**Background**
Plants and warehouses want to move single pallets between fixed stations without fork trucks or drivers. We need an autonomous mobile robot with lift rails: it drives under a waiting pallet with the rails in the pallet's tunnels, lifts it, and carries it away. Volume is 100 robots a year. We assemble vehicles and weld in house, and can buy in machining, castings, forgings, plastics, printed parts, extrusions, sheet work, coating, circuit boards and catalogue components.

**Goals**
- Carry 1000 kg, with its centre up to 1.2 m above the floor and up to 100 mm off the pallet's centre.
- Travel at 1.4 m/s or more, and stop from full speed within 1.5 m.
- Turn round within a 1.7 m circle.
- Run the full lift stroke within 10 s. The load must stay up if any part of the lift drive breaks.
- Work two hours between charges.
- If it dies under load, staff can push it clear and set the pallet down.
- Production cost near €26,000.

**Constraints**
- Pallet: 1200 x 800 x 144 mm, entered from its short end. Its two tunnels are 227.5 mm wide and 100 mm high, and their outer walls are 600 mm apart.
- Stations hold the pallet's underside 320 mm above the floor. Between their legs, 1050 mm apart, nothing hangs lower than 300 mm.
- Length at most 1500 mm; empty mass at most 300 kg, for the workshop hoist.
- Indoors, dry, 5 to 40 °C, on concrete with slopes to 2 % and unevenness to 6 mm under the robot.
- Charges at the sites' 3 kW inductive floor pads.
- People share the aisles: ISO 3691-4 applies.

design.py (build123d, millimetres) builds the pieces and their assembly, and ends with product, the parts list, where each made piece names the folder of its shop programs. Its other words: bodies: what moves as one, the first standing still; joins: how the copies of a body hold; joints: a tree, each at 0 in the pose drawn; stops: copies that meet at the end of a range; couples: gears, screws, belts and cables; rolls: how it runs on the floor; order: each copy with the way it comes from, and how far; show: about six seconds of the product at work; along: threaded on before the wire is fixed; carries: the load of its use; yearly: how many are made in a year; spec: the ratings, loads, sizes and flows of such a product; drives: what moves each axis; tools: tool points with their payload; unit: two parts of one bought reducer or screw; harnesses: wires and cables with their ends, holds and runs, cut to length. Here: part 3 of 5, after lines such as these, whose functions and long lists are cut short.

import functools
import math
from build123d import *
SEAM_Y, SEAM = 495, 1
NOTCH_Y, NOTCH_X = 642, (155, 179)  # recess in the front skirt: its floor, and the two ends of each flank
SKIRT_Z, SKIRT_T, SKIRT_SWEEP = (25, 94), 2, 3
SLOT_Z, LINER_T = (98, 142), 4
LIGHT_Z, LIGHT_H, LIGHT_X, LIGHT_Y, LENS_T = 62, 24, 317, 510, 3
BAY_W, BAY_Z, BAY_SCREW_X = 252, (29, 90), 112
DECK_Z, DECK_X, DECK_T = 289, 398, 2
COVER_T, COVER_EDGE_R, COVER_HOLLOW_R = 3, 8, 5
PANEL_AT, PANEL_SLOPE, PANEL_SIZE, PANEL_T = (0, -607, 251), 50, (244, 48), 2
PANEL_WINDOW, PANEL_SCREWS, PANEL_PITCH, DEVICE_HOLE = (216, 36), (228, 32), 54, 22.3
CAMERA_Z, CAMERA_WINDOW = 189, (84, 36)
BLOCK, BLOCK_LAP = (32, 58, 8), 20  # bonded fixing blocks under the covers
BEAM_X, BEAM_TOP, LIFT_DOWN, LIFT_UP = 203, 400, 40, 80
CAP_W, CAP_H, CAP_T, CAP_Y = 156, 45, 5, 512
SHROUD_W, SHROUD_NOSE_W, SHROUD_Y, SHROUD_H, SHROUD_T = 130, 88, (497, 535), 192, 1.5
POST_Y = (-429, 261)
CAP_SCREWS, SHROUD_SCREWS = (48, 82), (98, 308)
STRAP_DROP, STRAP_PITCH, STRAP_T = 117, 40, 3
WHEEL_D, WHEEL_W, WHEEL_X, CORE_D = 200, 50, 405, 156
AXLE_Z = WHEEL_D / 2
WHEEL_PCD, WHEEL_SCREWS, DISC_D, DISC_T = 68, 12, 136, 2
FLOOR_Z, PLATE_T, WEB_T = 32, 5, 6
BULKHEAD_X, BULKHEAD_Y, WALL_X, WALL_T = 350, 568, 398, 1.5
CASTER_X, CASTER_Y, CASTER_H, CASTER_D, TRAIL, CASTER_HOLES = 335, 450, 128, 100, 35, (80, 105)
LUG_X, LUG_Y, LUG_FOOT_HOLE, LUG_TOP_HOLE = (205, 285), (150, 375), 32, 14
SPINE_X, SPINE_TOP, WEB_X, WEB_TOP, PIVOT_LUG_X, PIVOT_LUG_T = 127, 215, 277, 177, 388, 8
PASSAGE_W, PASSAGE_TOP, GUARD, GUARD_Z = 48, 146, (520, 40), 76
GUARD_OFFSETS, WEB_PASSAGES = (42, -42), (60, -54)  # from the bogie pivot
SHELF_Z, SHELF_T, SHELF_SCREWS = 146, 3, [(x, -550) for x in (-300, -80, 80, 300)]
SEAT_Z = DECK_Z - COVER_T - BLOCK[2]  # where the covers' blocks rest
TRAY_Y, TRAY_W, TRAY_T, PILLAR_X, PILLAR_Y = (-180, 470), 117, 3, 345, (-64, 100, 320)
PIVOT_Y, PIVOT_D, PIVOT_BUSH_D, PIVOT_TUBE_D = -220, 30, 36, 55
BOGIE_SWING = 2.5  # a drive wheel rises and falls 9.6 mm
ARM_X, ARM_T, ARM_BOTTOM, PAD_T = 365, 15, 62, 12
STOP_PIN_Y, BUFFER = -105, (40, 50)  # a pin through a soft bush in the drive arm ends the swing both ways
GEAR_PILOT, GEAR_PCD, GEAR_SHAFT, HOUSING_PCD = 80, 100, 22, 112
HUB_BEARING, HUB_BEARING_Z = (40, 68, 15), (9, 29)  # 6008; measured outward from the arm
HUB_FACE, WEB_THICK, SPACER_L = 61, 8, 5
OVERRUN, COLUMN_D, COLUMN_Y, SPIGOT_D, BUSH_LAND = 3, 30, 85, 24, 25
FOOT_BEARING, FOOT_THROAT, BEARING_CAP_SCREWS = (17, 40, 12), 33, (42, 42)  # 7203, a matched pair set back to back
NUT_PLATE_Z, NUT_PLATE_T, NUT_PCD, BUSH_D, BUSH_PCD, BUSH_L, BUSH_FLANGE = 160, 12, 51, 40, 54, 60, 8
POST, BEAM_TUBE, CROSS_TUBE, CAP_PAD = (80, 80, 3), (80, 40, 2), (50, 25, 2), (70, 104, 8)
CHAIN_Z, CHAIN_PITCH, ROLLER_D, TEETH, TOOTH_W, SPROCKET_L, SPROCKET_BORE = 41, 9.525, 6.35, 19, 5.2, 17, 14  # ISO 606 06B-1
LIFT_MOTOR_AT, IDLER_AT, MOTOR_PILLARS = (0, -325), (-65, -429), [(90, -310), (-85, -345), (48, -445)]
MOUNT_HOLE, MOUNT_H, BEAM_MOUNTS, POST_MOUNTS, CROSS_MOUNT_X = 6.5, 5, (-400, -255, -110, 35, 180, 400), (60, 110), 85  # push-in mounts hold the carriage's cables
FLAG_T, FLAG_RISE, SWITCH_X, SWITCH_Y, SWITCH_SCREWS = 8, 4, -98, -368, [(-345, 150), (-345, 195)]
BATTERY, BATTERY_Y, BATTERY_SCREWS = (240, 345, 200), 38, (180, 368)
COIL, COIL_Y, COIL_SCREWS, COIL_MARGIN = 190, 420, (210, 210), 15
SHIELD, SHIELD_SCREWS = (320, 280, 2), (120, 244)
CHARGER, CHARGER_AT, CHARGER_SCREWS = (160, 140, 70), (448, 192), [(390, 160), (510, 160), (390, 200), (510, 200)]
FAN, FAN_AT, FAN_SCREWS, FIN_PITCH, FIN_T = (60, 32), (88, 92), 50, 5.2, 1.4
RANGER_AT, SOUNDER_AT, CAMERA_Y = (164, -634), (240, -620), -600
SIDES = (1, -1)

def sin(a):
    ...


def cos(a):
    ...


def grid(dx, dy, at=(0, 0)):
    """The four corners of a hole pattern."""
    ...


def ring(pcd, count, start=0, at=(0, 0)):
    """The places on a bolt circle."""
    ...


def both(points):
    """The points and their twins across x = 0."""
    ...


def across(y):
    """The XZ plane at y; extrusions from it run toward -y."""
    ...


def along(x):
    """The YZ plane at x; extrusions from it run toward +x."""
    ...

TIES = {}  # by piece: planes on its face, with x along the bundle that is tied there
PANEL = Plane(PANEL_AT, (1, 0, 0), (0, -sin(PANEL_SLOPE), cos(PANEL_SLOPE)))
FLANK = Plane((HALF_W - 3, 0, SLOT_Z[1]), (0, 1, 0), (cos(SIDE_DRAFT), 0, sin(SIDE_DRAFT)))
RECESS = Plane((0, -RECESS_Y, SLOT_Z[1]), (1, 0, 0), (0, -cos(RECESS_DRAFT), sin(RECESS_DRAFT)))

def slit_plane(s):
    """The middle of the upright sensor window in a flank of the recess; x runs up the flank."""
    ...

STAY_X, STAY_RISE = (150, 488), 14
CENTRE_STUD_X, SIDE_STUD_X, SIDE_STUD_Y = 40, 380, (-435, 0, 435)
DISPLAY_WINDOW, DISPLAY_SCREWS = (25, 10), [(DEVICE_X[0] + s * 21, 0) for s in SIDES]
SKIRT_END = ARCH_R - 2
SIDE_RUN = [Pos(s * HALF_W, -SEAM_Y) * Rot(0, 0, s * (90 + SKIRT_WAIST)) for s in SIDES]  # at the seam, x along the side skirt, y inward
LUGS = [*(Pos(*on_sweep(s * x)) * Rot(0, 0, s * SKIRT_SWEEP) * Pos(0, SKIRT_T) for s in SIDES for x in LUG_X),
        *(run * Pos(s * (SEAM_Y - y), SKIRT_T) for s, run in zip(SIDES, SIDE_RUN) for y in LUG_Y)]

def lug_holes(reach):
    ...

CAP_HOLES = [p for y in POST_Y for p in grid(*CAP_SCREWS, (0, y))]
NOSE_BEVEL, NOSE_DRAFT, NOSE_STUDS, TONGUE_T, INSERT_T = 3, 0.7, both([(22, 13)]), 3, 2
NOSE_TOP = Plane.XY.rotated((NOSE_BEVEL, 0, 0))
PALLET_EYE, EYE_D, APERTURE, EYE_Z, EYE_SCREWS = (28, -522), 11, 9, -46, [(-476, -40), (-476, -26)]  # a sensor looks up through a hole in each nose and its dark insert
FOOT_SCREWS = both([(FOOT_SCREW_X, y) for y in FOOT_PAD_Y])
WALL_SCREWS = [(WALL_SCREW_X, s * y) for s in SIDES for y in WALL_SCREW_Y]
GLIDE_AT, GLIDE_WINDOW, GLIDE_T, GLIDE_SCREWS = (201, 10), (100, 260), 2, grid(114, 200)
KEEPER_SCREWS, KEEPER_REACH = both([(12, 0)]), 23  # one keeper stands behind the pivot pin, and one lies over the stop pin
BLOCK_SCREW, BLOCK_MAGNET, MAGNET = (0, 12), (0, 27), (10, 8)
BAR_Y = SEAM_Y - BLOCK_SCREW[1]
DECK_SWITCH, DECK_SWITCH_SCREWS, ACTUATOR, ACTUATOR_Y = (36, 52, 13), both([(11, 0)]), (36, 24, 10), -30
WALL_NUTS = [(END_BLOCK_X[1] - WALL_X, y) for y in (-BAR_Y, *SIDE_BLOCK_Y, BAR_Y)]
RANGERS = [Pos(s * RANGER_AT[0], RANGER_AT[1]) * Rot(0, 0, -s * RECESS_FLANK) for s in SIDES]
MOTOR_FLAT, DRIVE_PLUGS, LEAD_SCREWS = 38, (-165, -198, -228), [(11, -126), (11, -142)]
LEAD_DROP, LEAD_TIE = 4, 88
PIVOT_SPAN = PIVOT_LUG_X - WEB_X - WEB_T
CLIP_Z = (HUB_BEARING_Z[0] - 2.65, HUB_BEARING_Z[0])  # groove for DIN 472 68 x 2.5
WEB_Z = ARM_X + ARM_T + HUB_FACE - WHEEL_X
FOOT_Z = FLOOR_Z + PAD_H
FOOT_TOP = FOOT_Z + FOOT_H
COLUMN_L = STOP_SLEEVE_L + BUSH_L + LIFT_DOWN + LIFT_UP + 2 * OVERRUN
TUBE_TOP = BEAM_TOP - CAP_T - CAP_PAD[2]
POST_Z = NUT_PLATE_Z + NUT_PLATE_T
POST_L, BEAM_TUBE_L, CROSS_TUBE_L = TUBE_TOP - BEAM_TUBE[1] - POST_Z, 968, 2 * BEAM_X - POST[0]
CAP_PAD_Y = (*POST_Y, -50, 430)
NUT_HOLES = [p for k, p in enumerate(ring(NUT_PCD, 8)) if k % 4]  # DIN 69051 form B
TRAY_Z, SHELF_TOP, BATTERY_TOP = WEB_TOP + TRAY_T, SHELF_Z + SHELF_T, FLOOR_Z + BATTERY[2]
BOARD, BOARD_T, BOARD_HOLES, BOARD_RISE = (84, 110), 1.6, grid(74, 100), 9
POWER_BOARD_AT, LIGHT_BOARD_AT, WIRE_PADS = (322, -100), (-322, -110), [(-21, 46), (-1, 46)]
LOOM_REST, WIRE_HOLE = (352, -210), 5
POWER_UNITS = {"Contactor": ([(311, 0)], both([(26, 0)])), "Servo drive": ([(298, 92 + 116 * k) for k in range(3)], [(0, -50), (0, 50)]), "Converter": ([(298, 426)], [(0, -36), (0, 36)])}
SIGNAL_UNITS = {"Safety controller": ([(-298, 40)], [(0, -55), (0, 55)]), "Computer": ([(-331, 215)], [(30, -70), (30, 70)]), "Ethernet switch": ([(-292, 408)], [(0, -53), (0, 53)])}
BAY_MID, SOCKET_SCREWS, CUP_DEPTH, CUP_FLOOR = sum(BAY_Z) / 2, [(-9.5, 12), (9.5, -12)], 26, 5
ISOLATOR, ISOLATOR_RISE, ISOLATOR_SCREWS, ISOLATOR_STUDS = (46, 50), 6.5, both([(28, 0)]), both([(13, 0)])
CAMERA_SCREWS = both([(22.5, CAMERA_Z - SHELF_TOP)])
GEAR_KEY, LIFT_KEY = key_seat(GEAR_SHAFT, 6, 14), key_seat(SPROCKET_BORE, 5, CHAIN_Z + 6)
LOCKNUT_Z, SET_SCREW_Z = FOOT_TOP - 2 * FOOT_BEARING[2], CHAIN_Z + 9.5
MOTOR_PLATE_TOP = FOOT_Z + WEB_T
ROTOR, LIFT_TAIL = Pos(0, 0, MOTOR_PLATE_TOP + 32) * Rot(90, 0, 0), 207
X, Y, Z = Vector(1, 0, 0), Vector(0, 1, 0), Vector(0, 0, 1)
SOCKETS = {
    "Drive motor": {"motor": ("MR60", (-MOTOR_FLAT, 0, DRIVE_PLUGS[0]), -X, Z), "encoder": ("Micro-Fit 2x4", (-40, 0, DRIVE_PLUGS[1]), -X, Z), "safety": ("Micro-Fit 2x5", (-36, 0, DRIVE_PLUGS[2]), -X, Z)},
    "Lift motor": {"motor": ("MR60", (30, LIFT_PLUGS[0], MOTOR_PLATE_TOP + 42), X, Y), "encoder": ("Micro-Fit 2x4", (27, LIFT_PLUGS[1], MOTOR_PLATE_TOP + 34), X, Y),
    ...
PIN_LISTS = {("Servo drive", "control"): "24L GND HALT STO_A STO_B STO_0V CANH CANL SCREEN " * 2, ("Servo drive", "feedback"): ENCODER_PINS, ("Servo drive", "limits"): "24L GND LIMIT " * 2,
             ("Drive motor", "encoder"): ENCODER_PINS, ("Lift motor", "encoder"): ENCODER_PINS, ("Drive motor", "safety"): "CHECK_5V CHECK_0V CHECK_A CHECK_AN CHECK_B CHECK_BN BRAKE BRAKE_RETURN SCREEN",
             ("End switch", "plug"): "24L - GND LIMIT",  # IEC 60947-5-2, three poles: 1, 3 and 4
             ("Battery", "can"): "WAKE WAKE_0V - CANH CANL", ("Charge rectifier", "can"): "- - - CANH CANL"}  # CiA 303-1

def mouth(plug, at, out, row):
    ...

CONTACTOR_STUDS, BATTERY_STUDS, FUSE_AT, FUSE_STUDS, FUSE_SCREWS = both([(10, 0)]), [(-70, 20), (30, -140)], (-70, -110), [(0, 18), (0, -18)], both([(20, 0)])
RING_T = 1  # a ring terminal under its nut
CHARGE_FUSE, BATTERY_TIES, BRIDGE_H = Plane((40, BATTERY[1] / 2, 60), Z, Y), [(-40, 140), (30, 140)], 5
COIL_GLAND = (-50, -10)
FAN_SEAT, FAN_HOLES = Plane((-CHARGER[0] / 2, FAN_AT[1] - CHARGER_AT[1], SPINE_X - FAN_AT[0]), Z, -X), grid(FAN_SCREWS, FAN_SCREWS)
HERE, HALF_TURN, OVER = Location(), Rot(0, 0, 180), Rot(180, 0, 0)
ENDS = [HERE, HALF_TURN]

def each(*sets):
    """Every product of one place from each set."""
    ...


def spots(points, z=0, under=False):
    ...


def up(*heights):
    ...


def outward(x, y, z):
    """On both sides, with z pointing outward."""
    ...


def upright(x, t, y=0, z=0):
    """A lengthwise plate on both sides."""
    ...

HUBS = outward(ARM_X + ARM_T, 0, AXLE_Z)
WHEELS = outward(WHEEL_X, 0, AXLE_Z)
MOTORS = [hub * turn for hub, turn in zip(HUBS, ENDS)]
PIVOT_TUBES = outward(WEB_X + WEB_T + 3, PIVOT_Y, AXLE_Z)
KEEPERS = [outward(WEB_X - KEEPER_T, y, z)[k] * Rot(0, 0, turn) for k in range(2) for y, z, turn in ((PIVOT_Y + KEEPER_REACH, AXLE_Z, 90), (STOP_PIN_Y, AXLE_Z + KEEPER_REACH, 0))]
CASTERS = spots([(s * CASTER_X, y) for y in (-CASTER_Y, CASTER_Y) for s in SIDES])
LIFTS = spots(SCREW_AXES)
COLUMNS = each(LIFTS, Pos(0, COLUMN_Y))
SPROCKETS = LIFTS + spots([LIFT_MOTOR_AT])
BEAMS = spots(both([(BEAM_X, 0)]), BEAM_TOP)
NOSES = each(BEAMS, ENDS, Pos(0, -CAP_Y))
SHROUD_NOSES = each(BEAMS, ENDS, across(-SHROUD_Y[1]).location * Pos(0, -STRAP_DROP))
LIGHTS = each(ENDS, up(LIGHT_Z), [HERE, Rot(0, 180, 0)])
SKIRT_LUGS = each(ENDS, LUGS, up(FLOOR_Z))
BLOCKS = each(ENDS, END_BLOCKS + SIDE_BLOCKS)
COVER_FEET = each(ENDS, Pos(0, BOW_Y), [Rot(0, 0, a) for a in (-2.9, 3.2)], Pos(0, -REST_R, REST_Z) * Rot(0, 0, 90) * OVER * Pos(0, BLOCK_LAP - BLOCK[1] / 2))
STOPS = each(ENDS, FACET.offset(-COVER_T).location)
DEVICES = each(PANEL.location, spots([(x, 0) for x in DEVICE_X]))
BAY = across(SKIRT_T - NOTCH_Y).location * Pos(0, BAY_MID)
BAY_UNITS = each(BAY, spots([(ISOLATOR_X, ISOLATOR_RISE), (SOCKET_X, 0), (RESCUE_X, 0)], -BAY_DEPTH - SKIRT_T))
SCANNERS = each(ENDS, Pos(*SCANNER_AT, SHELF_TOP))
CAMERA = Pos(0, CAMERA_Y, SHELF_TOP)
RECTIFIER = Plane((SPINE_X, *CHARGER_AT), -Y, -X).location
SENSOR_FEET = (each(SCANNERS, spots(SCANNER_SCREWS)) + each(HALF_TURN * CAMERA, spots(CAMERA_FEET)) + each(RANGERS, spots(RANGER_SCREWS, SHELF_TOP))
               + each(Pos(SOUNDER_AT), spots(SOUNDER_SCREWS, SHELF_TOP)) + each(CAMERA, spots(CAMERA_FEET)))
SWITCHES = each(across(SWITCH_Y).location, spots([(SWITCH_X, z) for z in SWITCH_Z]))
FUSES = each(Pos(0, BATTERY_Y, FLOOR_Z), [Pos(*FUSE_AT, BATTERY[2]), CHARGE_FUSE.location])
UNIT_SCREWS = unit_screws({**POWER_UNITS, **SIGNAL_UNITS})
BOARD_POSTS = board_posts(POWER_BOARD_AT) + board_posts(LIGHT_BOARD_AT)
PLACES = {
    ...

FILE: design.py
    "Chain guard": spots([(0, PIVOT_Y + y) for y in GUARD_OFFSETS], GUARD_Z),
    "Chain glide": spots(both([GLIDE_AT]), FLOOR_Z),
    "Glide screw": each(spots(both([GLIDE_AT]), FLOOR_Z), spots(GLIDE_SCREWS, GLIDE_T)),
    "Drive arm": upright(ARM_X, ARM_T, 0, AXLE_Z),
    "Caster arm": upright(CASTER_X - ARM_T / 2, ARM_T, PIVOT_Y, AXLE_Z),
    "Caster pad": each(CASTERS[:2], up(CASTER_H)),
    "Pivot tube": PIVOT_TUBES,
    "Pivot bush": each(PIVOT_TUBES, [HERE, Pos(0, 0, PIVOT_SPAN - 6) * OVER]),
    "Pivot pin": outward(WEB_X, PIVOT_Y, AXLE_Z),
    "Stop pin": outward(WEB_X, STOP_PIN_Y, AXLE_Z),
    "Keeper plate": KEEPERS,
    "Keeper screw": each(KEEPERS, spots(KEEPER_SCREWS, under=True)),
    "Buffer": outward(ARM_X, STOP_PIN_Y, AXLE_Z),
    "Hub housing": HUBS,
    "Housing screw": each(HUBS, spots(ring(HOUSING_PCD, 6), 10)),
    "Hub bearing outer": each(HUBS, up(*HUB_BEARING_Z)),
    "Hub bearing inner": each(HUBS, up(*HUB_BEARING_Z)),
    "Inner spacer": each(HUBS, up(HUB_BEARING_Z[0] + HUB_BEARING[2], HUB_BEARING_Z[0] - SPACER_L)),
    "Outer spacer": each(HUBS, up(HUB_BEARING_Z[0] + HUB_BEARING[2])),
    "Circlip": each(HUBS, up(CLIP_Z[1])),
    "Hub": HUBS,
    "Hub locknut": each(HUBS, up(HUB_BEARING_Z[0] - SPACER_L)),
    "Drive motor": MOTORS,
    "Lead bracket": MOTORS,
    "Lead bracket screw": each(MOTORS, along(-MOTOR_FLAT - SKIRT_T).location, spots(LEAD_SCREWS, under=True)),
    "Drive shaft": HUBS,
    "Drive key": each(HUBS, GEAR_KEY),
    "Gearbox screw": each(HUBS, spots(ring(GEAR_PCD, 4, 45), -25, True)),
    "Wheel core": WHEELS,
    "Tread": WHEELS,
    "Wheel disc": each(WHEELS, up(WEB_Z + WEB_THICK)),
    "Wheel screw": each(WHEELS, spots(ring(WHEEL_PCD, WHEEL_SCREWS), WEB_Z + WEB_THICK + DISC_T)),
    "Caster plate": CASTERS,
    "Caster fork": CASTERS,
    "Caster wheel": each(CASTERS, outward(0, TRAIL, CASTER_D / 2)),
    "Caster bolt": each(CASTERS, spots(grid(*CASTER_HOLES), CASTER_H + PAD_T), Rot(0, 0, 30)),
    "Caster nut": each(CASTERS, spots(grid(*CASTER_HOLES), CASTER_H - 6, True), Rot(0, 0, 30)),
    "Lift foot": each(LIFTS, up(FOOT_Z)),
    "Foot screw": each(LIFTS, spots(FOOT_SCREWS, FLOOR_Z - PLATE_T, True)),
    "Foot bearing outer": each(LIFTS, up(LOCKNUT_Z, FOOT_TOP - FOOT_BEARING[2])),
    "Foot bearing inner": each(LIFTS, up(LOCKNUT_Z, FOOT_TOP - FOOT_BEARING[2])),
    "Bearing cap": each(LIFTS, up(FOOT_TOP)),
    "Bearing cap screw": each(LIFTS, spots(grid(*BEARING_CAP_SCREWS), FOOT_TOP + PLATE_T)),
    "Lead screw": LIFTS,
    "Lead nut": each(LIFTS, up(NUT_PLATE_Z)),
    "Lead nut screw": each(LIFTS, spots(NUT_HOLES, NUT_PLATE_Z - 10, True)),
    "Screw locknut": each(LIFTS, up(LOCKNUT_Z)),
    "Sprocket": SPROCKETS,
    "Sprocket key": each(SPROCKETS, LIFT_KEY),
    "Set screw": each(SPROCKETS, Pos(-SPROCKET_BORE / 2 - 8, 0, SET_SCREW_Z) * Rot(0, -90, 0)),
    "Guide column": each(COLUMNS, up(FOOT_TOP)),
    "Guide bush": each(COLUMNS, up(NUT_PLATE_Z)),
    "Bush screw": each(COLUMNS, spots(ring(BUSH_PCD, 4, 45), NUT_PLATE_Z - BUSH_FLANGE, True)),
    "Stop sleeve": each(COLUMNS, up(FOOT_TOP)),
    "Stop washer": each(COLUMNS, up(FOOT_Z), OVER) + each(COLUMNS, up(FOOT_TOP + COLUMN_L)),
    "Column screw": each(COLUMNS, up(FOOT_Z - 8), OVER) + each(COLUMNS, up(FOOT_TOP + COLUMN_L + 8)),
    "Motor pillar": spots(MOTOR_PILLARS, FLOOR_Z),
    "Motor pillar screw": spots(MOTOR_PILLARS, FLOOR_Z - PLATE_T, True) + spots(MOTOR_PILLARS, MOTOR_PLATE_TOP),
    "Motor plate": up(FOOT_Z),
    "Lift motor": spots([LIFT_MOTOR_AT]),
    "Lift shaft": spots([LIFT_MOTOR_AT]),
    "Lift rotor": [Pos(LIFT_MOTOR_AT) * ROTOR],
    "Lift motor screw": spots(ring(70, 4, 45, LIFT_MOTOR_AT), FOOT_Z, True),
    "Idler axle": spots([IDLER_AT]),
    "Idler sprocket": spots([IDLER_AT]),
    "Idler bolt": spots([IDLER_AT], MOTOR_PLATE_TOP),
    "Chain": up(CHAIN_Z),
    "Nut plate": each(LIFTS, up(NUT_PLATE_Z)),
    "Post": each(LIFTS, up(POST_Z)),
    "Cross tube": [along(-CROSS_TUBE_L / 2).location * Pos(y, POST_Z + CROSS_TUBE[1] / 2) for y in POST_Y],
    "Beam tube": each(across(BEAM_TUBE_L / 2).location, spots(both([(BEAM_X, TUBE_TOP - BEAM_TUBE[1] / 2)]))),
    "Cap pad": spots(both([(BEAM_X, y) for y in CAP_PAD_Y]), TUBE_TOP),
    "Switch flag": [Pos(SWITCH_X, POST_Y[0] + CROSS_TUBE[0] / 2 + 8, POST_Z + FLAG_RISE)],
    "Pallet sensor": each(spots(both([(BEAM_X - PALLET_EYE[0], 0)]), BEAM_TOP), ENDS),
    "Pallet sensor screw": [Plane((s * (BEAM_X - BEAM_TUBE[0] / 2), t * y, BEAM_TOP + z), Y, -X * s).location for s in SIDES for t in SIDES for y, z in EYE_SCREWS],
    "Switch bracket": [Pos(-SPINE_X, SWITCH_Y)],
    "Switch bracket screw": each(along(SHELF_T - SPINE_X).location, spots(SWITCH_SCREWS)),
    "End switch": SWITCHES,
    "Switch nut": each(SWITCHES, up(0)) + each(SWITCHES, up(-SHELF_T - 6)),
    "Beam cap": BEAMS,
    "Cap screw": each(BEAMS, spots(CAP_HOLES)),
    "Beam nose": NOSES,
    "Nose insert": [nose * NOSE_TOP.location * (Pos(0, 0, -INSERT_T) if nose.position.X * nose.position.Y > 0 else Rot(0, 180, 0)) for nose in NOSES],
    "Nose stud": each(NOSES, spots(NOSE_STUDS, -CAP_T)),
    "Nose nut": each(NOSES, spots(NOSE_STUDS, -CAP_T - TONGUE_T, True)),
    "Shroud half": each(BEAMS, ENDS),
    "Shroud nut": each(BEAMS, ENDS, spots(grid(*SHROUD_SCREWS)[1::2], -CAP_T - SHROUD_T, True)),
    "Shroud screw": each(BEAMS, spots(grid(*SHROUD_SCREWS))),
    "Shroud strap": each(SHROUD_NOSES, up(-SHROUD_T - STRAP_T)),
    "Strap screw": each(SHROUD_NOSES, spots(both([(STRAP_PITCH / 2, 0)]))),
    "Battery": [Pos(0, BATTERY_Y, FLOOR_Z)],
    "Battery screw": spots(grid(*BATTERY_SCREWS, (0, BATTERY_Y)), FLOOR_Z + 3),
    "Main fuse": FUSES[:1],
    "Charge fuse": FUSES[1:],
    "Fuse screw": each(FUSES, spots(FUSE_SCREWS, 3)),
    "Receiver coil": [Pos(0, COIL_Y, FLOOR_Z)],
    "Coil screw": spots(grid(*COIL_SCREWS, (0, COIL_Y)), FLOOR_Z + 4),
    "Coil shield": [Pos(0, COIL_Y, FLOOR_Z - PLATE_T - SHIELD[2])],
    "Shield screw": spots(grid(*SHIELD_SCREWS, (0, COIL_Y)), FLOOR_Z - PLATE_T - SHIELD[2], True),
    "Charge rectifier": [RECTIFIER],
    "Fan": [RECTIFIER * FAN_SEAT.location],
    "Fan screw": each(RECTIFIER * FAN_SEAT.location, spots(FAN_HOLES, FAN[1])),
    "Rectifier screw": each(along(SPINE_X + PLATE_T).location, spots(CHARGER_SCREWS)),
    "Pillar": spots(both([(PILLAR_X, y) for y in PILLAR_Y]), FLOOR_Z),
    "Pillar screw": spots(both([(PILLAR_X, y) for y in PILLAR_Y]), TRAY_Z),
    "Power plate": up(WEB_TOP),
    "Signal plate": up(WEB_TOP),
    "Unit nut": spots(UNIT_SCREWS, WEB_TOP, True),
    "Unit screw": spots(UNIT_SCREWS, TRAY_Z + 3),
    "Board standoff": spots(BOARD_POSTS, WEB_TOP),
    "Board screw": spots(BOARD_POSTS, TRAY_Z + BOARD_RISE + BOARD_T),
    "Power board": [Pos(*POWER_BOARD_AT, TRAY_Z + BOARD_RISE)],
    "Light board": [Pos(*LIGHT_BOARD_AT, TRAY_Z + BOARD_RISE)],
    "Contactor": spots(POWER_UNITS["Contactor"][0], TRAY_Z),
    "Battery nut": each(Pos(0, BATTERY_Y), spots(BATTERY_STUDS, BATTERY_TOP + 12 + RING_T)),
    "Terminal nut": each(FUSES, spots(FUSE_STUDS, 12 + RING_T)) + each(spots(POWER_UNITS["Contactor"][0], TRAY_Z), spots(CONTACTOR_STUDS, 50 + RING_T)),
    "Servo drive": spots(POWER_UNITS["Servo drive"][0], TRAY_Z),
    "Converter": spots(POWER_UNITS["Converter"][0], TRAY_Z),
    "Safety controller": spots(SIGNAL_UNITS["Safety controller"][0], TRAY_Z),
    "Computer": spots(SIGNAL_UNITS["Computer"][0], TRAY_Z),
    "Ethernet switch": spots(SIGNAL_UNITS["Ethernet switch"][0], TRAY_Z),
    "Side wall": each(ENDS, Pos(WALL_X, 0)),
    "Wall nut": each(ENDS, Pos(WALL_X, 0), spots(WALL_NUTS, SEAT_Z - WALL_T, True)),
    "Wall screw": each(ENDS, spots(WALL_SCREWS, FLOOR_Z + WALL_T)),
    "Front skirt": [HERE],
    "Rear skirt": [HALF_TURN],
    "Side skirt": each(ENDS, [run * Pos(s * (SEAM_Y + SEAM - SKIRT_END) / 2, SKIRT_T, sum(SKIRT_Z) / 2) for s, run in zip(SIDES, SIDE_RUN)], Rot(90, 0, 0)),
    "Skirt lug": SKIRT_LUGS,
    "Skirt screw": each(SKIRT_LUGS, Pos(0, LUG_FOOT_HOLE, SKIRT_T)),
    "Liner nut": each(ENDS, spots(lug_holes(LUG_TOP_HOLE), SKIRT_Z[1] - SKIRT_T, True)),
    "Light lens": LIGHTS,
    "Light housing": LIGHTS,
    "Light strip": LIGHTS,
    "Service bracket": [Pos(0, SKIRT_T - NOTCH_Y, BAY_MID)],
    "Service nut": each(BAY, spots(both([(BAY_SCREW_X, 0)]), -SKIRT_T, True)),
    "Service plate": [BAY],
    "Service screw": each(BAY, spots(both([(BAY_SCREW_X, 0)]), SKIRT_T)),
    "Isolator": BAY_UNITS[:1],
    "Isolator screw": each(BAY_UNITS[0], spots(ISOLATOR_SCREWS, SKIRT_T)),
    "Isolator nut": each(BAY_UNITS[0], spots(ISOLATOR_STUDS, -ISOLATOR[1] - RING_T, True)),
    "Service socket": BAY_UNITS[1:2],
    "Rescue socket": BAY_UNITS[2:],
    "Socket screw": each(BAY_UNITS[1], spots(SOCKET_SCREWS, SKIRT_T + 2)),
    "Socket nut": each(BAY_UNITS[1], spots(SOCKET_SCREWS, under=True), Rot(0, 0, 20)),
    "Front liner": up(SKIRT_Z[1]),
    "Rear liner": each(HALF_TURN, up(SKIRT_Z[1])),
    "Liner screw": each(ENDS, spots(lug_holes(LUG_TOP_HOLE), SLOT_Z[0])),
    "End shelf": each(ENDS, up(SHELF_Z)),
    "Shelf screw": each(ENDS, spots(SHELF_SCREWS, SHELF_TOP)),
    "Scanner": SCANNERS,
    "Camera bracket": [CAMERA],
    "Camera": [CAMERA],
    "Camera screw": each(CAMERA, Plane.XZ.location, spots(CAMERA_SCREWS, -SKIRT_T, True)),
    "Range sensor": each(RANGERS, up(SHELF_TOP)),
    "Sounder": [Pos(*SOUNDER_AT, SHELF_TOP)],
    "Wireless client": [HALF_TURN * CAMERA],
    "Sensor screw": each(SENSOR_FEET[:-2], up(3)) + each(SENSOR_FEET[-2:], up(SKIRT_T)),
    "Sensor nut": each(SENSOR_FEET, up(-SHELF_T), OVER),
    "Front cover": [HERE],
    "Rear cover": [HALF_TURN],
    "Side panel": each(ENDS, FLANK.location),

    "Panel stay": each(ENDS, FLANK.location * across(STAY_RISE).location, [HERE, Rot(0, 180, 0)], up(-LINER_T / 2)),
    "Cover block": BLOCKS + COVER_FEET,
    "Cover screw": each(BLOCKS, Pos(*BLOCK_SCREW, BLOCK[2])),
    "Deck magnet": each(BLOCKS + COVER_FEET, Pos(*BLOCK_MAGNET, BLOCK[2] + COVER_T - DECK_T - MAGNET[1])),
    "Centre deck": up(DECK_Z),
    "Side deck": each(ENDS, up(DECK_Z)),
    "Centre deck stud": spots(grid(2 * CENTRE_STUD_X, 2 * BAR_Y), DECK_Z - DECK_T),
    "Side deck stud": each(ENDS, spots([(SIDE_STUD_X, y) for y in SIDE_STUD_Y], DECK_Z - DECK_T)),
    "Deck switch": [Pos(0, BAR_Y, SEAT_Z - PLATE_T)],
    "Deck switch screw": each(Pos(0, BAR_Y), spots(DECK_SWITCH_SCREWS, SEAT_Z - PLATE_T - DECK_SWITCH[2], True)),
    "Coded magnet": [Pos(0, BAR_Y + ACTUATOR_Y, DECK_Z - DECK_T)],
    "Camera window": [RECESS.location * Pos(0, CAMERA_Z - SLOT_Z[1], -COVER_T - INSERT_T)],
    "Slit window": [slit_plane(s).offset(-COVER_T).location for s in SIDES],
    "Stop cup": STOPS,
    "Stop button": STOPS,
    "Control plate": [PANEL.location],
    "Control plate screw": each(PANEL.location, spots(grid(*PANEL_SCREWS) + DISPLAY_SCREWS, PANEL_T)),
    "Control plate nut": each(PANEL.location, spots(grid(*PANEL_SCREWS), -COVER_T, True)),
    "Display": DEVICES[:1],
    "Power button": DEVICES[1:2],
    "Key switch": DEVICES[2:3],
    "Keys": DEVICES[2:3],
    "Reset button": DEVICES[3:],
    "Ring nut": DEVICES[1:] + each(STOPS, up(-CUP_DEPTH)) + BAY_UNITS[2:],
}


def copies(name, piece):
    return [place * piece for place in PLACES[name]]


def named(*pieces, part=0, of=1):
    """The names of these pieces' copies, or of one equal share of them."""
    return [f"{name}-{k + 1}" for name in pieces for k in range(len(PLACES[name]) * part // of, len(PLACES[name]) * (part + 1) // of)]


# ---------------------------------------------------------------- wiring
# Rails; the power wires are silicone, and bear 32 A at 2.5 mm2, 38 A at AWG12 and 75 A at 10 mm2
#   BAT     48 V 56 A  battery, 70 A main fuse, isolator, power board; 40 A when driving and 19 A when lifting, up to 100 A for under a second
#   CHARGE  58 V 52 A  coil, rectifier, 70 A charge fuse, and the plug of the battery's charge port, which is pulled for service
#   BUS     48 V 52 A  BAT through the contactor, precharged through a relay and 680 ohms; 18.4 A for each wheel, fused 30, and 15 A for the lift, fused 25
#   +24V    24 V 6 A   converter, on a 5 A fuse from BAT; fused again on the light board as 24F (front), 24R (rear), 24L (computer, the drives' logic) and 24B
#   24B     24 V 2.2 A  the safety controller, and through it the three brakes (1.2 A), the contactor's coil and 24S
#   24S     24 V 0.5 A  from the safety controller, for scanners, key and reset
#   +5V, +3V3          made on the light board for display, light data and logic
# Loads
#   left, right and lift motor    servo drives 1, 2, 3: the phases alone in the motor loom, and the control encoders, screened, in the control loom
#   the wheels' second encoders    safety controller, which also feeds them: differential, in a screened cable each, in the control loom
#   the three brakes    safety controller: both poles of each go through test-pulsed safety outputs, and no drive or other wire reaches them
#   end switches    limit inputs of drive 3, in the control loom; fan    the rectifier's own output, so that it runs whenever the robot charges
#   stop buttons, scanners, deck switch, key, reset button, the hand pack's button, contactor with its mirror contact, precharge relay    safety controller, in the control loom
#   light strips, sounder, display, power button, range sensors    light board, in the control loom; pallet sensors likewise, through the carriage loom
#   drives, safety controller, battery, rectifier and light board    CAN, terminated in the computer and in drive 3; camera on USB; scanners, wireless client and service socket on Ethernet
# Working
#   The power button wakes the battery's BMS. Pressed again it has the computer shut down, and the BMS then opens both its ports.
#   The safety controller picks each scanner's field (fast, slow, turning, docking) by two antivalent pairs, from the wheel speeds; the computer may ask for docking below 0.3 m/s.
#   The computer keeps the side acceleration in bends to 0.4 m/s2, and the safety controller holds all reversing to 1 m/s.
#   It checks each second encoder's lines against their complements, and its speed against the control encoder's, which the drive reports over CAN; a mismatch is a stop.
#   A scanner, a stop button or the deck switch sends HALT, and the drives ramp down at 1.1 m/s2 (1.12 m from full speed), or at 0.8 in reverse, so that no wheel locks. STO and the brakes follow at rest,
#   after 1.5 s at the latest, or at once if the ramp fails; a stop button also drops the contactor then. The fast field allows for 2 m, which is 1.62 on the brakes alone down a 2 % slope and 0.24 s before they hold, and stays on until then.
#   The lift rises only with all four pallet sensors covered, which must have read free before, and outside a station it keeps a pallet at a beam height of 400 or more, clear of the decks.
#   With the isolator off, a 24 V hand pack in the rescue socket feeds 24B. While both contacts of its button are held, and below 0.3 m/s, the safety controller opens the brakes
#   with STO kept: a dead robot can then be pushed into a station, and its pallet wound down onto the rails (0.3 Nm down, 1.5 Nm up).
HARNESSES, PINOUT, PIN_ROLES, MOUNTED_ON = [], {}, {}, []
LANE = 10  # each guard has tie slots for two bundles, this far from its middle
MOTOR_LANE_Y, BATTERY_LANE_Y, CONTROL_LANE_Y = (PIVOT_Y + GUARD_OFFSETS[k] + s * LANE for k, s in ((0, 1), (1, 1), (1, -1)))
GUARD_TIES, MOTOR_RISER_Y, BATTERY_RISER_Y, CONTROL_RISER_Y = (-230, -90, -5, 95, 230), -194, -261, -284
MOTOR_LANE_Z, SUPPLY_LANE_Z, CONTROL_LANE_Z, SIGNAL_LANE_Z, SHELF_LANE_Y = 198, 226, 252, 240, 569
DRIVE_Y, AXES = [y for _, y in POWER_UNITS["Servo drive"][0]], ("left", "right", "lift")


def harness(name, after):
    HARNESSES.append({"name": name, "after": after, "ends": {}, "holds": {}, "runs": [], "wires": [], "cables": []})


def end(name, copy, by, at, out, row=None, **more):
    """An end on a bought unit, in that unit's coordinates."""
    piece, k = copy.rsplit("-", 1)
    place = PLACES[piece][int(k) - 1]
    turn = lambda v: tuple((place * Pos(v)).position - place.position)
    HARNESSES[-1]["ends"][name] = {"on": copy, "by": by, "at": tuple((place * Pos(Vector(at))).position), "out": turn(out), **({"row": turn(row)} if row else {}), **more}


def plug(name, copy, socket, **more):
    piece = copy.rsplit("-", 1)[0]
    by, _, out, row = size = SOCKETS[piece][socket]
    if (piece, socket) in PIN_LISTS:
        PIN_ROLES[name] = [role.split("/") for role in PIN_LISTS[piece, socket].split()]
        PINOUT[name] = [None] * len(PIN_ROLES[name])
    end(name, copy, by, mouth(*size).origin, out, row, **more)


def inline(name, out, **more):
    """One half of the plug pair at which the carriage parts from the frame."""
    HARNESSES[-1]["ends"][name] = {"on": "Spine-2", "by": "Micro-Fit 2x6", "at": tuple(CARRIAGE_PLUG), "out": tuple(out), "row": tuple(Z), **more}


def header(board, *refs, **more):
    HARNESSES[-1]["ends"].update({ref: {"board": board, "ref": ref, **more} for ref in refs})


def tie(name, copy, at, normal, way, d):
    """A tie round a bundle of diameter d and a bridge of that copy."""
    HARNESSES[-1]["holds"][name] = {"tie": copy, "at": tuple(Vector(at) + normal * (d / 2)), "along": tuple(way)}


def slot_tie(name, copy, at, normal, way, d):
    """A tie through two slots that are cut in that plate."""
    piece, k = copy.rsplit("-", 1)
    plane = Plane(PLACES[piece][int(k) - 1].inverse() * Plane(at, way, normal).location)
    if all((plane.origin - other.origin).length > 1 for other in TIES.setdefault(piece, [])):
        TIES[piece].append(plane)
    tie(name, copy, at, normal, way, d)


def mount_tie(name, copy, at, normal, way, d):
    """A tie on a mount that is pushed into a hole of that tube."""
    MOUNTED_ON.append(copy)
    PLACES.setdefault("Tie mount", []).append(Plane(at, way, normal).location)
    tie(name, f"Tie mount-{len(MOUNTED_ON)}", Vector(at) + normal * MOUNT_H, normal, way, d)


def wall_ties(name, s, z, *stations):
    for k, (y, d) in enumerate(stations, 1):
        slot_tie(f"{name}{k}", f"Side wall-{1 + (s < 0)}", (s * (WALL_X - WALL_T), y, z), -X * s, Y, d)


def guard_ties(name, y, *stations):
    for k, (x, d) in enumerate(stations, 1):
        slot_tie(f"{name}{k}", f"Chain guard-{1 + (y < PIVOT_Y)}", (x, y, GUARD_Z + SHELF_T), Z, X, d)


def motor_lead(name, k, socket, d):
    """A plug on a traction motor, and the run to its tie on the lead bracket."""
    place, at = MOTORS[k], SOCKETS["Drive motor"][socket][1]
    plug(name, f"Drive motor-{k + 1}", socket)
    slot_tie(f"{name}_tie", f"Lead bracket-{k + 1}", (place * Pos(-LEAD_TIE, -LEAD_DROP, at[2])).position, place.y_axis.direction, Y, d)
    run(name, LEAD_TIE + at[0] - (16 if socket == "motor" else 10), f"{name}_tie")


def web_tie(name, s, y, d):
    """Holds a rising bundle clear of the bogie."""
    slot_tie(name, f"Side web-{1 + (s < 0)}", (s * (WEB_X + WEB_T), y, WEB_TOP - 15), X * s, Z, d)


def shelf_ties(name, s, *stations):
    for k, (x, d) in enumerate(stations, 1):
        slot_tie(f"{name}{k}", f"End shelf-{1 + (s > 0)}", (x, s * SHELF_LANE_Y, SHELF_TOP), Z, X, d)


def run(*via, **more):
    """Ends, holds, free lengths and points in turn; between two holds with no length the bundle lies straight."""
    holds, way = HARNESSES[-1]["holds"], [via[0]]
    for a, b in zip(via, via[1:]):
        way += [round(math.dist(holds[a]["at"], holds[b]["at"])) + 1, b] if a in holds and b in holds else [b]
    HARNESSES[-1]["runs"].append({"via": way, **more})


def pin(name, net):
    """The pin that a bought unit's list gives to that net, whatever its axis; a board or a free input takes its nets in turn."""
    if name in PIN_ROLES:
        k = next(k for k, roles in enumerate(PIN_ROLES[name]) if net.rstrip("_123") in roles and not PINOUT[name][k])
        PINOUT[name][k] = net
        return str(k + 1)
    PINOUT.setdefault(name, []).append(net)
    return str(len(PINOUT[name]))


def wires(a, b, size, amps, nets, colours):
    HARNESSES[-1]["wires"] += [[net, f"{a}.{pin(a, net)}", f"{b}.{pin(b, net)}", f"{size} {colour}", amps] for net, colour in zip(nets.split(), colours.split())]


CORE_COLOURS = "white brown green yellow grey pink blue red black violet grey-pink red-blue"  # DIN 47100


def cable(a, b, kind, d, amps, nets="", colours=CORE_COLOURS):
    cores = [[net, pin(a, net), pin(b, net), colour, amps] for net, colour in zip(nets.split(), colours.split())]
    HARNESSES[-1]["cables"].append({"kind": kind, "d": d, "from": a, "to": b, **({"cores": cores} if cores else {"amps": amps})})


def signal_cable(a, b, amps, nets):
    n = len(nets.split())
    cable(a, b, f"{n}x0.14 cable", {2: 3.2, 3: 3.5, 4: 3.7, 12: 5.6}[n], amps, nets)


def encoder_cable(a, b, axis, amps, nets):
    """Twisted pairs under a screen, whose drain wire has a pin at both ends."""
    nets = [f"{net}_{axis}" for net in nets.split()]
    n = len(nets)
    cable(a, b, f"{n}x0.14 screened twisted pair robot cable", {6: 5, 8: 5.4}[n], amps, " ".join([*nets, "SCREEN"]), " ".join([*CORE_COLOURS.split()[:n], "drain"]))


HEAVY, WIRED, BAT_AMPS, BUS_AMPS, CHARGE_AMPS, FEED_AMPS = "10 mm2 silicone", "Wheel screw-1", 56, 52, 52, (18.4, 18.4, 15, 3.4)

for name, ref, stud, net in (("Contactor feed", "J12", CONTACTOR_STUDS[1], "BAT"), ("Contactor return", "J13", CONTACTOR_STUDS[0], "BUS")):
    harness(name, WIRED)
    header("Power board-1", ref)
    end(net.lower(), "Contactor-1", "ring M5", (*stud, 50), -Y, Z)
    run(ref, 70, net.lower())
    wires(ref, net.lower(), HEAVY, BUS_AMPS, net, "red")

harness("Coil leads", "Rectifier screw-1")
end("coil", "Receiver coil-1", "lead", (*COIL_GLAND, 26), Z, Y, pitch=7)
end("ac", "Charge rectifier-1", "ferrule", (38, -55, CHARGER[2]), Z, X, pitch=12)
run("coil", 150, "ac")
wires("coil", "ac", HEAVY, CHARGE_AMPS, "AC1 AC2", "orange orange")

harness("Fan lead", "Rectifier screw-1")
end("fan", "Fan-1", "lead", (FAN[0] / 2, 15, 10), X, Z, pitch=1.5)
plug("fan_out", "Charge rectifier-1", "fan")
run("fan", 60, "fan_out")
wires("fan", "fan_out", "AWG26", 0.3, "FAN_0V FAN TACHO", "blue red yellow")

harness("Charge leads", WIRED)
for name, z in (("dc_plus", 42), ("dc_minus", 58)):
    end(name, "Charge rectifier-1", "lead", (CHARGER[0] / 2, -55, z), X, Z)
end("charge_in", "Charge fuse-1", "ring M5", (*FUSE_STUDS[0], 12), Y, Z)
end("charge_out", "Charge fuse-1", "ring M5", (*FUSE_STUDS[1], 12), -Y, Z)
plug("charge", "Battery-1", "charge", amps=75)  # the SB50's contacts on 10 mm2
run("dc_plus", 175, (92, 305, 104), (98, 250, 94), "charge_in")
run("dc_minus", 200, (10, 315, 106), "charge", 150, (-38, 282, 90), (-14, 245, 90), "charge_out")
wires("dc_plus", "charge_in", HEAVY, CHARGE_AMPS, "RECTIFIED", "red")
wires("charge_out", "charge", HEAVY, CHARGE_AMPS, "CHARGE", "red")
wires("dc_minus", "charge", HEAVY, CHARGE_AMPS, "GND", "black")

harness("Motor loom", WIRED)
for k, axis in enumerate(AXES[:2]):
    motor_lead(f"{axis}_motor", k, "motor", 8.2)
plug("lift_motor", "Lift motor-1", "motor")
for k, axis in enumerate(AXES, 1):
    plug(f"{axis}_uvw", f"Servo drive-{k}", "motor", keyed="by its length and label")
    wires(f"{axis}_uvw", f"{axis}_motor", "2.5 mm2 silicone", 16 if axis == "lift" else 19, f"U{k} V{k} W{k}", "brown black grey")
guard_ties("g", MOTOR_LANE_Y, *((x, 9) for x in GUARD_TIES[1:4]), (250, 15))
web_tie("up", 1, MOTOR_RISER_Y, 15)
slot_tie("rest", "Power plate-1", (*LOOM_REST, TRAY_Z), Z, X * cos(25) + Y * sin(25), 15)
wall_ties("w", 1, MOTOR_LANE_Z, (-125, 15), *zip((y - 80 for y in DRIVE_Y), (15, 12.5, 9)))
for k, y in enumerate((-410, -330), 1):
    slot_tie(f"s{k}", "Spine-1", (SPINE_X, y, 105), -X, Y, 9)
run("right_motor_tie", 185, (-190, -152, 95), "g1")
run("left_motor_tie", 110, (217, -145, 94), "g4")
run("lift_motor", 130, "s1")
run("s1", "s2", 295, (108, -262, 124), (112, -205, 116), (145, -180, 104), (200, -170, 95), "g4", cover="braid")
run("g1", "g2", "g3", "g4", 115, (284, -166, 100), "up", 90, (312, -212, 192), "rest", 100, "w1", "w2", "w3", "w4", cover="braid")
for k, axis in enumerate(AXES, 2):
    run(f"w{k}", 100, f"{axis}_uvw")

harness("Supply loom", WIRED)
header("Power board-1", "J14", "J15", "J16", "J17", keyed="by its length and label")
wall_ties("w", 1, SUPPLY_LANE_Z, (-5, 14), *zip((y - 45 for y in DRIVE_Y), (14, 12, 9.5)), (375, 5))
plug("converter_in", "Converter-1", "in")
run("J14", 108, (355, -48, 246), "w1")
run("J15", 128, (361, -62, 250), "w1")
run("J16", 143, (367, -80, 246), "w1")
run("J17", 162, (371, -110, 232), "w1")
run("w1", "w2", "w3", "w4", "w5", 95, "converter_in")
for k, axis in enumerate(AXES):
    plug(f"{axis}_dc", f"Servo drive-{k + 1}", "supply", keyed="by its length and label")
    run(f"w{k + 2}", 95, f"{axis}_dc")
    wires(f"J{14 + k}", f"{axis}_dc", "AWG12 silicone", FEED_AMPS[k], f"GND DC{k + 1}", "black red")
wires("J17", "converter_in", "AWG18", FEED_AMPS[3], "GND DC4", "black red")

CARRIAGE_PLUG = Vector(8 - SPINE_X, 480, 200)
harness("Carriage loom", WIRED)
inline("frame", -Y, mates="Control loom.carriage")
for k, s in enumerate(SIDES):
    x, y, z = s * (BEAM_X - POST[0] / 2), POST_Y[1] + CROSS_TUBE[0] / 2, POST_Z + CROSS_TUBE[1] / 2
    for i, at in enumerate(BEAM_MOUNTS, 1):
        mount_tie(f"t{k}{i}", f"Beam tube-{k + 1}", (x, at, TUBE_TOP - BEAM_TUBE[1] / 2), -X * s, Y, 3.5)
    for i, at in enumerate(POST_MOUNTS, 1):
        mount_tie(f"p{k}{i}", f"Post-{2 * k + 2}", (x, POST_Y[1], POST_Z + at), -X * s, Z, 7)
    mount_tie(f"c{k}", "Cross tube-2", (s * CROSS_MOUNT_X, y, z), Y, X, 8.5)
    for i in (2 * k + 1, 2 * k + 2):
        plug(f"pallet{i}", f"Pallet sensor-{i}", "plug")
        cable("frame", f"pallet{i}", "3x0.14 robot cable", 3.5, 0.03, f"24R PALLET{i} GND", "brown black blue")
    run(f"pallet{2 * k + 1}", 150, (x - s * 6, -480, 322), *(f"t{k}{i}" for i in range(1, 6)), 132, f"p{k}2", f"p{k}1", 112, (x - s * 14, y + 6, z + 12), f"c{k}")
    run(f"pallet{2 * k + 2}", 150, (x - s * 6, 480, 322), f"t{k}6", 180, f"p{k}2")
slot_tie("s", "Spine-2", (-SPINE_X, 430, CARRIAGE_PLUG.Z), X, Y, 9)
run("c0", 300, (-30, 365, 195), "s", cover="braid")
run("c1", 220, (-50, 335, 190), "s", cover="braid")
run("s", 42, "frame")

harness("Computer patch", WIRED)
plug("computer_lan", "Computer-1", "lan")
plug("p1", "Ethernet switch-1", "p1")
run("computer_lan", 85, "p1")
cable("computer_lan", "p1", "Cat6 cable", 4, 0.1)

harness("Control loom", WIRED)
header("Light board-1", "J1", "J2", "J3", "J4", "J5", "J6")
header("Power board-1", "J18")
inline("carriage", Y, mates="Carriage loom.frame")
for name, copy, socket in (("safe_front", "Safety controller-1", "front"), ("safe_rear", "Safety controller-1", "rear"), ("computer", "Computer-1", "supply"), ("usb", "Computer-1", "usb"), ("camera", "Camera-1", "usb"),
                           ("hub", "Ethernet switch-1", "supply"), *((f"p{k}", "Ethernet switch-1", f"p{k}") for k in range(2, 6)), ("radio", "Wireless client-1", "supply"), ("radio_lan", "Wireless client-1", "lan"),
                           ("scan2", "Scanner-2", "system"), ("scan2_lan", "Scanner-2", "lan"), ("service", "Service socket-1", "lan"), ("battery", "Battery-1", "can"), ("rectifier", "Charge rectifier-1", "can"),
                           ("display", "Display-1", "plug"), ("power", "Power button-1", "plug"), ("key", "Key switch-1", "plug"), ("reset", "Reset button-1", "plug"), ("converter", "Converter-1", "out"),
                           ("safe_drives", "Safety controller-1", "drives"), ("limits", "Servo drive-3", "limits"), ("sounder", "Sounder-1", "plug"), ("contactor", "Contactor-1", "plug"), ("rescue", "Rescue socket-1", "plug"),
                           ("safe_motors", "Safety controller-1", "motors"), ("deck", "Deck switch-1", "plug"), ("lift_encoder", "Lift motor-1", "encoder"), ("lift_brake", "Lift motor-1", "brake"),
                           *((f"{name}{k}", f"{piece}-{k}", "plug") for name, piece in (("stop", "Stop button"), ("range", "Range sensor"), ("limit", "End switch")) for k in (1, 2))):
    plug(name, copy, socket)
plug("scan1", "Scanner-1", "system", exit=tuple(Y))
plug("scan1_lan", "Scanner-1", "lan", exit=tuple(Y))
for k in range(1, 4):
    plug(f"drive{k}", f"Servo drive-{k}", "control", keyed="by its length and label")
    plug(f"{AXES[k - 1]}_fb", f"Servo drive-{k}", "feedback", keyed="by its length and label")
for k, axis in enumerate(AXES[:2]):
    motor_lead(f"{axis}_encoder", k, "encoder", 5)
    motor_lead(f"{axis}_check", k, "safety", 5.4)
for name, x, d in (("lift_encoder", 72, 5), ("lift_brake", 48, 3.2)):
    slot_tie(f"{name}_tie", "Motor plate-1", (x, -385, MOTOR_PLATE_TOP), Z, Y, d)
for k in range(1, 5):
    plug(f"light{k}", f"Light strip-{k}", "plug")
wall_ties("s", -1, SIGNAL_LANE_Z, (-440, 19), (-325, 19), (-200, 23), (-30, 21), (130, 17), (300, 16.5), (445, 14.5))
wall_ties("t", -1, SIGNAL_LANE_Z, (-115, 20), (50, 15.5), (215, 16.5))
web_tie("down", -1, CONTROL_RISER_Y, 16)
web_tie("up", 1, CONTROL_RISER_Y, 16)
wall_ties("w", 1, CONTROL_LANE_Z, (-165, 16), (-70, 15.5), (45, 15), (165, 11.5), (275, 9.5), (375, 5))
guard_ties("g", CONTROL_LANE_Y, *((x, 16) for x in GUARD_TIES))
shelf_ties("f", -1, (-255, 16.5), (-155, 15), (-52, 13.5), (52, 11.5), (155, 8), (255, 4.5))
shelf_ties("r", 1, (-255, 15.5), (-155, 15.5), (-52, 11), (52, 11), (198, 11))
for k, (s, t) in enumerate(((1, -1), (-1, -1), (-1, 1), (1, 1)), 1):  # from each light, through the bulkhead's window and up to the shelf
    for name, x in (("a", 270), ("b", 145)):
        slot_tie(f"l{k}{name}", f"Bulkhead-{1 + (t > 0)}", (s * x, t * BULKHEAD_Y, LIGHT_Z + 8), Y * t, X, 3.6)
    run(f"light{k}", 100, f"l{k}a", f"l{k}b")
for k, (s, t, d) in enumerate(((1, -1, 7.6), (-1, -1, 3.6), (-1, 1, 3.6)), 1):
    slot_tie(f"l{k}c", f"Spine-{1 + (s < 0)}", (s * SPINE_X, t * 512, 115), -X * s, Z, d)
    run(f"l{k}b", 135, (s * 102, t * 565, 70), (s * 110, t * 525, 80), f"l{k}c")
run("f4", 125, (100, -530, 165), "l1c", 175, (95, -505, 60), (35, -522, 54), "service")
run("l1c", 150, (105, -508, 66), (70, -530, 56), "rescue")
run("r2", 115, (-112, 535, 190), "carriage")
run("f2", 125, (-112, -540, 170), "l2c")
run("r2", 125, (-112, 540, 170), "l3c")
run("r3", 260, (10, 525, 152), (45, 545, 95), (100, 572, 70), "l4b")
run("f6", "f5", "f4", "f3", "f2", "f1", 225, (-300, -545, 185), (-360, -505, 230), "s1", "s2", "s3", "t1", "s4", "t2", "s5", "t3", "s6", "s7", 220, (-365, 505, 228), (-305, 540, 185), "r1", "r2", "r3", "r4", "r5", cover="grey braid")
run("s3", 225, (-378, -275, 240), (-305, -288, 215), "down", 115, (-280, -282, 112), "g1", "g2", "g3", "g4", "g5", 115, (280, -282, 112), "up", 250, (305, -286, 222), (375, -255, 250), "w1", "w2", "w3", cover="grey braid")
run("left_encoder_tie", 230, (180, -170, 114), (184, -245, 110), "g5")
run("left_check_tie", 245, (156, -170, 122), (150, -250, 110), "g4")
run("right_encoder_tie", 260, (-182, -190, 116), (-155, -258, 108), "g2")
run("right_check_tie", 245, (-152, -190, 104), (-172, -252, 98), "g1")
run("lift_encoder", 160, (70, -482, 84), "lift_encoder_tie", 145, (58, -305, 88), "g4")
run("lift_brake", 145, (62, -470, 74), "lift_brake_tie", 150, (45, -300, 92), "g3")
for k, axis in enumerate(AXES, 3):
    run(f"w{k}", 125, f"{axis}_fb")
run("s4", 135, (-368, 45, 226), "safe_motors")
run("r2", 190, (-105, 530, 225), "deck")
run("w3", "w4", "w5", "w6", 95, "converter")
run("w5", 125, "limits")
run("w1", 150, (350, -125, 255), (295, -112, 235), "J18")
run("w3", 95, "drive1", 160, (362, DRIVE_Y[0] + 60, 262), "drive2", 160, (362, DRIVE_Y[1] + 60, 262), "drive3")
run("w2", 175, (355, 15, 255), (325, 36, 228), "contactor")
run("J1", 130, (-340, -160, 245), "s3")
run("J2", 105, (-360, -145, 240), "s3")
run("J3", 200, (-333, -195, 255), (-358, -240, 246), "s3")
run("J4", 110, (-360, -90, 240), "s4")
run("J5", 120, (-350, -75, 242), "s4")
run("s4", 90, "safe_front")
run("s4", 105, "safe_drives")
run("J6", 150, (-352, -105, 250), "s4")
run("s4", 175, "usb")
run("s5", 100, "safe_rear")
run("s5", 125, (-345, 178, 260), "computer")
run("s6", 150, "hub")
run("s6", 135, (-372, 368, 215), "p2")
run("s6", 155, (-378, 385, 215), "p3")
run("p4", 240, (-370, 460, 192), (-320, 545, 168), "r1")
run("p5", 195, (-355, 470, 192), (-305, 540, 168), "r1")
run("s1", 165, "scan1")
run("s1", 200, (-345, -520, 180), "scan1_lan")
run("s7", 160, (-372, 515, 205), (-345, 535, 190), "stop2")
run("f1", 120, "range2")
run("f1", 200, (-160, -592, 180), "camera")
run("f2", 155, (-100, -545, 200), "display")
run("f3", 140, (-20, -535, 195), "power")
run("f3", 155, (15, -535, 195), "key")
run("f4", 140, (90, -540, 200), "reset")
run("f5", 120, (195, -585, 185), "range1")
run("f5", 115, "sounder")
run("f6", 150, (325, -530, 180), "stop1")
run("r2", 130, "radio")
run("r2", 115, "radio_lan")
run("r2", 190, (-75, 530, 182), "rectifier")
run("r5", 120, "scan2")
run("r5", 125, "scan2_lan")
run("g1", 250, (-130, -262, 104), (-80, -250, 145), "battery")
run("g3", 140, (-80, -275, 122), "limit1")
run("g3", 250, (-66, -272, 130), (-96, -275, 230), "limit2")

CAN, SCREENED_CAN = ((f"2x0.25 {kind} cable", 4, 0.1, nets, "yellow green drain") for kind, nets in (("twisted pair", "CANH CANL"), ("screened twisted pair", "CANH CANL SCREEN")))  # screened on the power side
wires("J1", "converter", "AWG18", 6, "+24V GND", "red black")
wires("J5", "computer", "AWG22", 1.2, "24L GND", "red black")
wires("J5", "drive1", "AWG22", 0.6, "24L GND", "red black")
cable("J5", "computer", *CAN)
for k, (ref, rail, safe) in enumerate((("J2", "24F", "safe_front"), ("J4", "24R", "safe_rear")), 1):
    for i in (2 * k - 1, 2 * k):
        signal_cable(ref, f"light{i}", 0.2, f"{rail} LIGHT{i} GND")
    signal_cable("J2", f"range{k}", 0.05, f"24F RANGE{k} GND")
    signal_cable(safe, f"stop{k}", 0.02, f"TEST{k}A STOP{k}A TEST{k}B STOP{k}B")
    cable(safe, f"scan{k}", "8x0.25 cable", 6.3, 0.2, f"OSSD{k}A 24S OSSD{k}B FIELD{k}A FIELD{k}AN FIELD{k}B GND FIELD{k}BN")
    cable("limits", f"limit{k}", "3x0.14 cable", 3.5, 0.02, f"24L GND LIMIT{k}", "brown blue black")
signal_cable("J6", "carriage", 0.03, " ".join(PINOUT["frame"]))
signal_cable("J2", "display", 0.05, "+5V SDA GND SCL")
signal_cable("J2", "power", 0.02, "24F POWER GND")
signal_cable("power", "battery", 0.02, "WAKE WAKE_0V")
wires("J2", "rescue", "AWG22", 1.9, "RESCUE GND", "red black")
signal_cable("J2", "sounder", 0.03, "24F HORN")
wires("J4", "hub", "AWG22", 0.2, "24R GND", "red black")
wires("J4", "radio", "AWG22", 0.3, "24R GND", "red black")
signal_cable("safe_front", "key", 0.02, "24S KEY")
signal_cable("safe_front", "reset", 0.02, "24S RESET")
signal_cable("safe_drives", "contactor", 0.3, "COIL COIL_0V MIRROR_TEST MIRROR")
signal_cable("safe_drives", "J18", 0.01, "PRECHARGE GND")
cable("J3", "safe_front", *CAN)
wires("J3", "safe_front", "AWG22", 2.2, "24B GND", "red black")
for a, b in (("drive1", "drive2"), ("drive2", "drive3")):
    wires(a, b, "AWG22", 0.4, "24L GND", "red black")
for a, b in (("safe_drives", "drive1"), ("drive1", "drive2"), ("drive2", "drive3")):
    signal_cable(a, b, 0.05, "HALT STO_A STO_B STO_0V")
    cable(a, b, *SCREENED_CAN)
for k, axis in enumerate(AXES[:2], 1):
    encoder_cable(f"{axis}_fb", f"{axis}_encoder", k, 0.1, "5V 0V A AN B BN")
    encoder_cable("safe_motors", f"{axis}_check", k, 0.45, "CHECK_5V CHECK_0V CHECK_A CHECK_AN CHECK_B CHECK_BN BRAKE BRAKE_RETURN")
encoder_cable("lift_fb", "lift_encoder", 3, 0.1, "5V 0V CLOCK CLOCKN DATA DATAN")
signal_cable("safe_motors", "lift_brake", 0.3, "BRAKE_3 BRAKE_RETURN_3")
signal_cable("safe_front", "rescue", 0.02, "TEST3A RELEASE_A TEST3B RELEASE_B")
signal_cable("safe_rear", "deck", 0.02, "TEST4A DECK_A TEST4B DECK_B")
cable("J3", "battery", *CAN)
cable("J4", "rectifier", *CAN)
for a, b in (("p2", "scan1_lan"), ("p3", "service"), ("p4", "radio_lan"), ("p5", "scan2_lan")):
    cable(a, b, "Cat6 cable", 4, 0.1)
cable("usb", "camera", "USB cable", 4, 0.7)

# The battery's leads go in last, and bridge the looms
harness("Fuse link", WIRED)
end("plus", "Battery-1", "ring M6", (*BATTERY_STUDS[0], BATTERY[2] + 12), -Y, Z)
end("fuse_in", "Main fuse-1", "ring M5", (*FUSE_STUDS[0], 12), Y, Z)
run("plus", 95, "fuse_in")
wires("plus", "fuse_in", HEAVY, BAT_AMPS, "CELLS", "red")

harness("Battery leads", WIRED)
end("minus", "Battery-1", "ring M6", (*BATTERY_STUDS[1], BATTERY[2] + 12), -Y, Z)
end("fuse_out", "Main fuse-1", "ring M5", (*FUSE_STUDS[1], 12), -Y, Z)
for name, stud in zip(("switch_in", "switch_out"), ISOLATOR_STUDS):
    end(name, "Isolator-1", "ring M8", (*stud, -ISOLATOR[1]), Y, -Z)
header("Power board-1", "J10", "J11", by="ring M5", out=tuple(-Y))
for k, (x, z) in enumerate(BATTERY_TIES, 1):
    tie(f"b{k}", "Battery-1", (x, BATTERY_Y - BATTERY[1] / 2 - BRIDGE_H, FLOOR_Z + z), -Y, Z, 6.6)
for k, y in enumerate((-370, -450), 1):
    slot_tie(f"i{k}", "Motor plate-1", (-45, y, MOTOR_PLATE_TOP), Z, Y, 14)
guard_ties("g", BATTERY_LANE_Y, *((x, 14) for x in GUARD_TIES[3:]))
web_tie("up", 1, BATTERY_RISER_Y, 14)
run("fuse_out", 125, (-55, -136, 242), "b1")
run("b1", 292, (-42, -146, 112), (-53, -295, 106), (-49, -335, 70), "i1", dressed=True)
run("i1", "i2", cover="braid")
run("i2", 135, (-45, -525, 105), "switch_in")
run("i2", 140, (-66, -525, 105), "switch_out")
run("i1", 259, (-42, -335, 70), (-43, -295, 104), (-40, -252, 104), (50, -252, 87), "g1", dressed=True)
run("minus", 105, (30, -136, 242), "b2", 200, (30, -180, 114), (42, -235, 104), "g1")
run("g1", "g2", 115, (280, -260, 112), "up", cover="braid")
run("up", 145, (291, -225, 208), "J11")
run("up", 150, (300, -228, 210), "J10")
wires("minus", "J10", HEAVY, BAT_AMPS, "GND", "black")
wires("fuse_out", "switch_in", HEAVY, BAT_AMPS, "FUSED", "red")
wires("switch_out", "J11", HEAVY, BAT_AMPS, "BAT", "red")

# ---------------------------------------------------------------- bodies, joints and joins
SIDE_NAMES, CORNER_NAMES = ("left", "right"), ("front left", "front right", "rear left", "rear right")
BODIES, JOINTS, JOINS = {"frame": ["Base plate-1"]}, [], []


def body(name, members, on, at, axis, kind="hinge", **more):
    BODIES[name] = members
    JOINTS.append({"name": name, "type": kind, "on": on, "moves": name, "at": at, "axis": axis, **more})


def join(how, firsts, seconds):
    """Joins each of the first copies to its share of the second."""
    JOINS.extend([a, seconds[k * len(seconds) // len(firsts)], how] for k, a in enumerate(firsts))


for k, (s, side) in enumerate(zip(SIDES, SIDE_NAMES)):
    body(f"{side} bogie", named("Drive arm", "Caster arm", "Caster pad", "Pivot tube", "Pivot bush", "Buffer", "Hub housing", "Housing screw", "Hub bearing outer", "Outer spacer", "Circlip", "Drive motor", "Gearbox screw", "Lead bracket", "Lead bracket screw", part=k, of=2)
         + named("Caster plate", "Caster bolt", "Caster nut", part=k, of=4), "frame", (s * CASTER_X, PIVOT_Y, AXLE_Z), X, range=[-BOGIE_SWING, BOGIE_SWING], holds_by="load")
    body(f"{side} wheel", named("Hub", "Hub bearing inner", "Inner spacer", "Hub locknut", "Drive shaft", "Drive key", "Wheel core", "Tread", "Wheel disc", "Wheel screw", part=k, of=2), f"{side} bogie", (s * (WHEEL_X + WHEEL_W / 2), 0, AXLE_Z), X)
for k, (place, corner) in enumerate(zip(CASTERS, CORNER_NAMES)):
    body(f"{corner} swivel", [f"Caster fork-{k + 1}"], f"{SIDE_NAMES[k]} bogie" if k < 2 else "frame", place.position + Z * (CASTER_H - 10), Z)
    body(f"{corner} caster", named("Caster wheel", part=k, of=4), f"{corner} swivel", place.position + (0, TRAIL, CASTER_D / 2), X)
STROKE = [-LIFT_DOWN - OVERRUN, LIFT_UP + OVERRUN]
body("lift", named("Nut plate", "Post", "Cross tube", "Beam tube", "Cap pad", "Switch flag", "Lead nut", "Lead nut screw", "Guide bush", "Bush screw", "Beam cap", "Cap screw", "Beam nose", "Nose insert", "Nose stud", "Nose nut",
                   "Shroud half", "Shroud nut", "Shroud screw", "Shroud strap", "Strap screw", "Pallet sensor", "Pallet sensor screw", "Tie mount"), "frame", (0, sum(POST_Y) / 2 + COLUMN_Y, NUT_PLATE_Z), Z, "slide", range=STROKE)
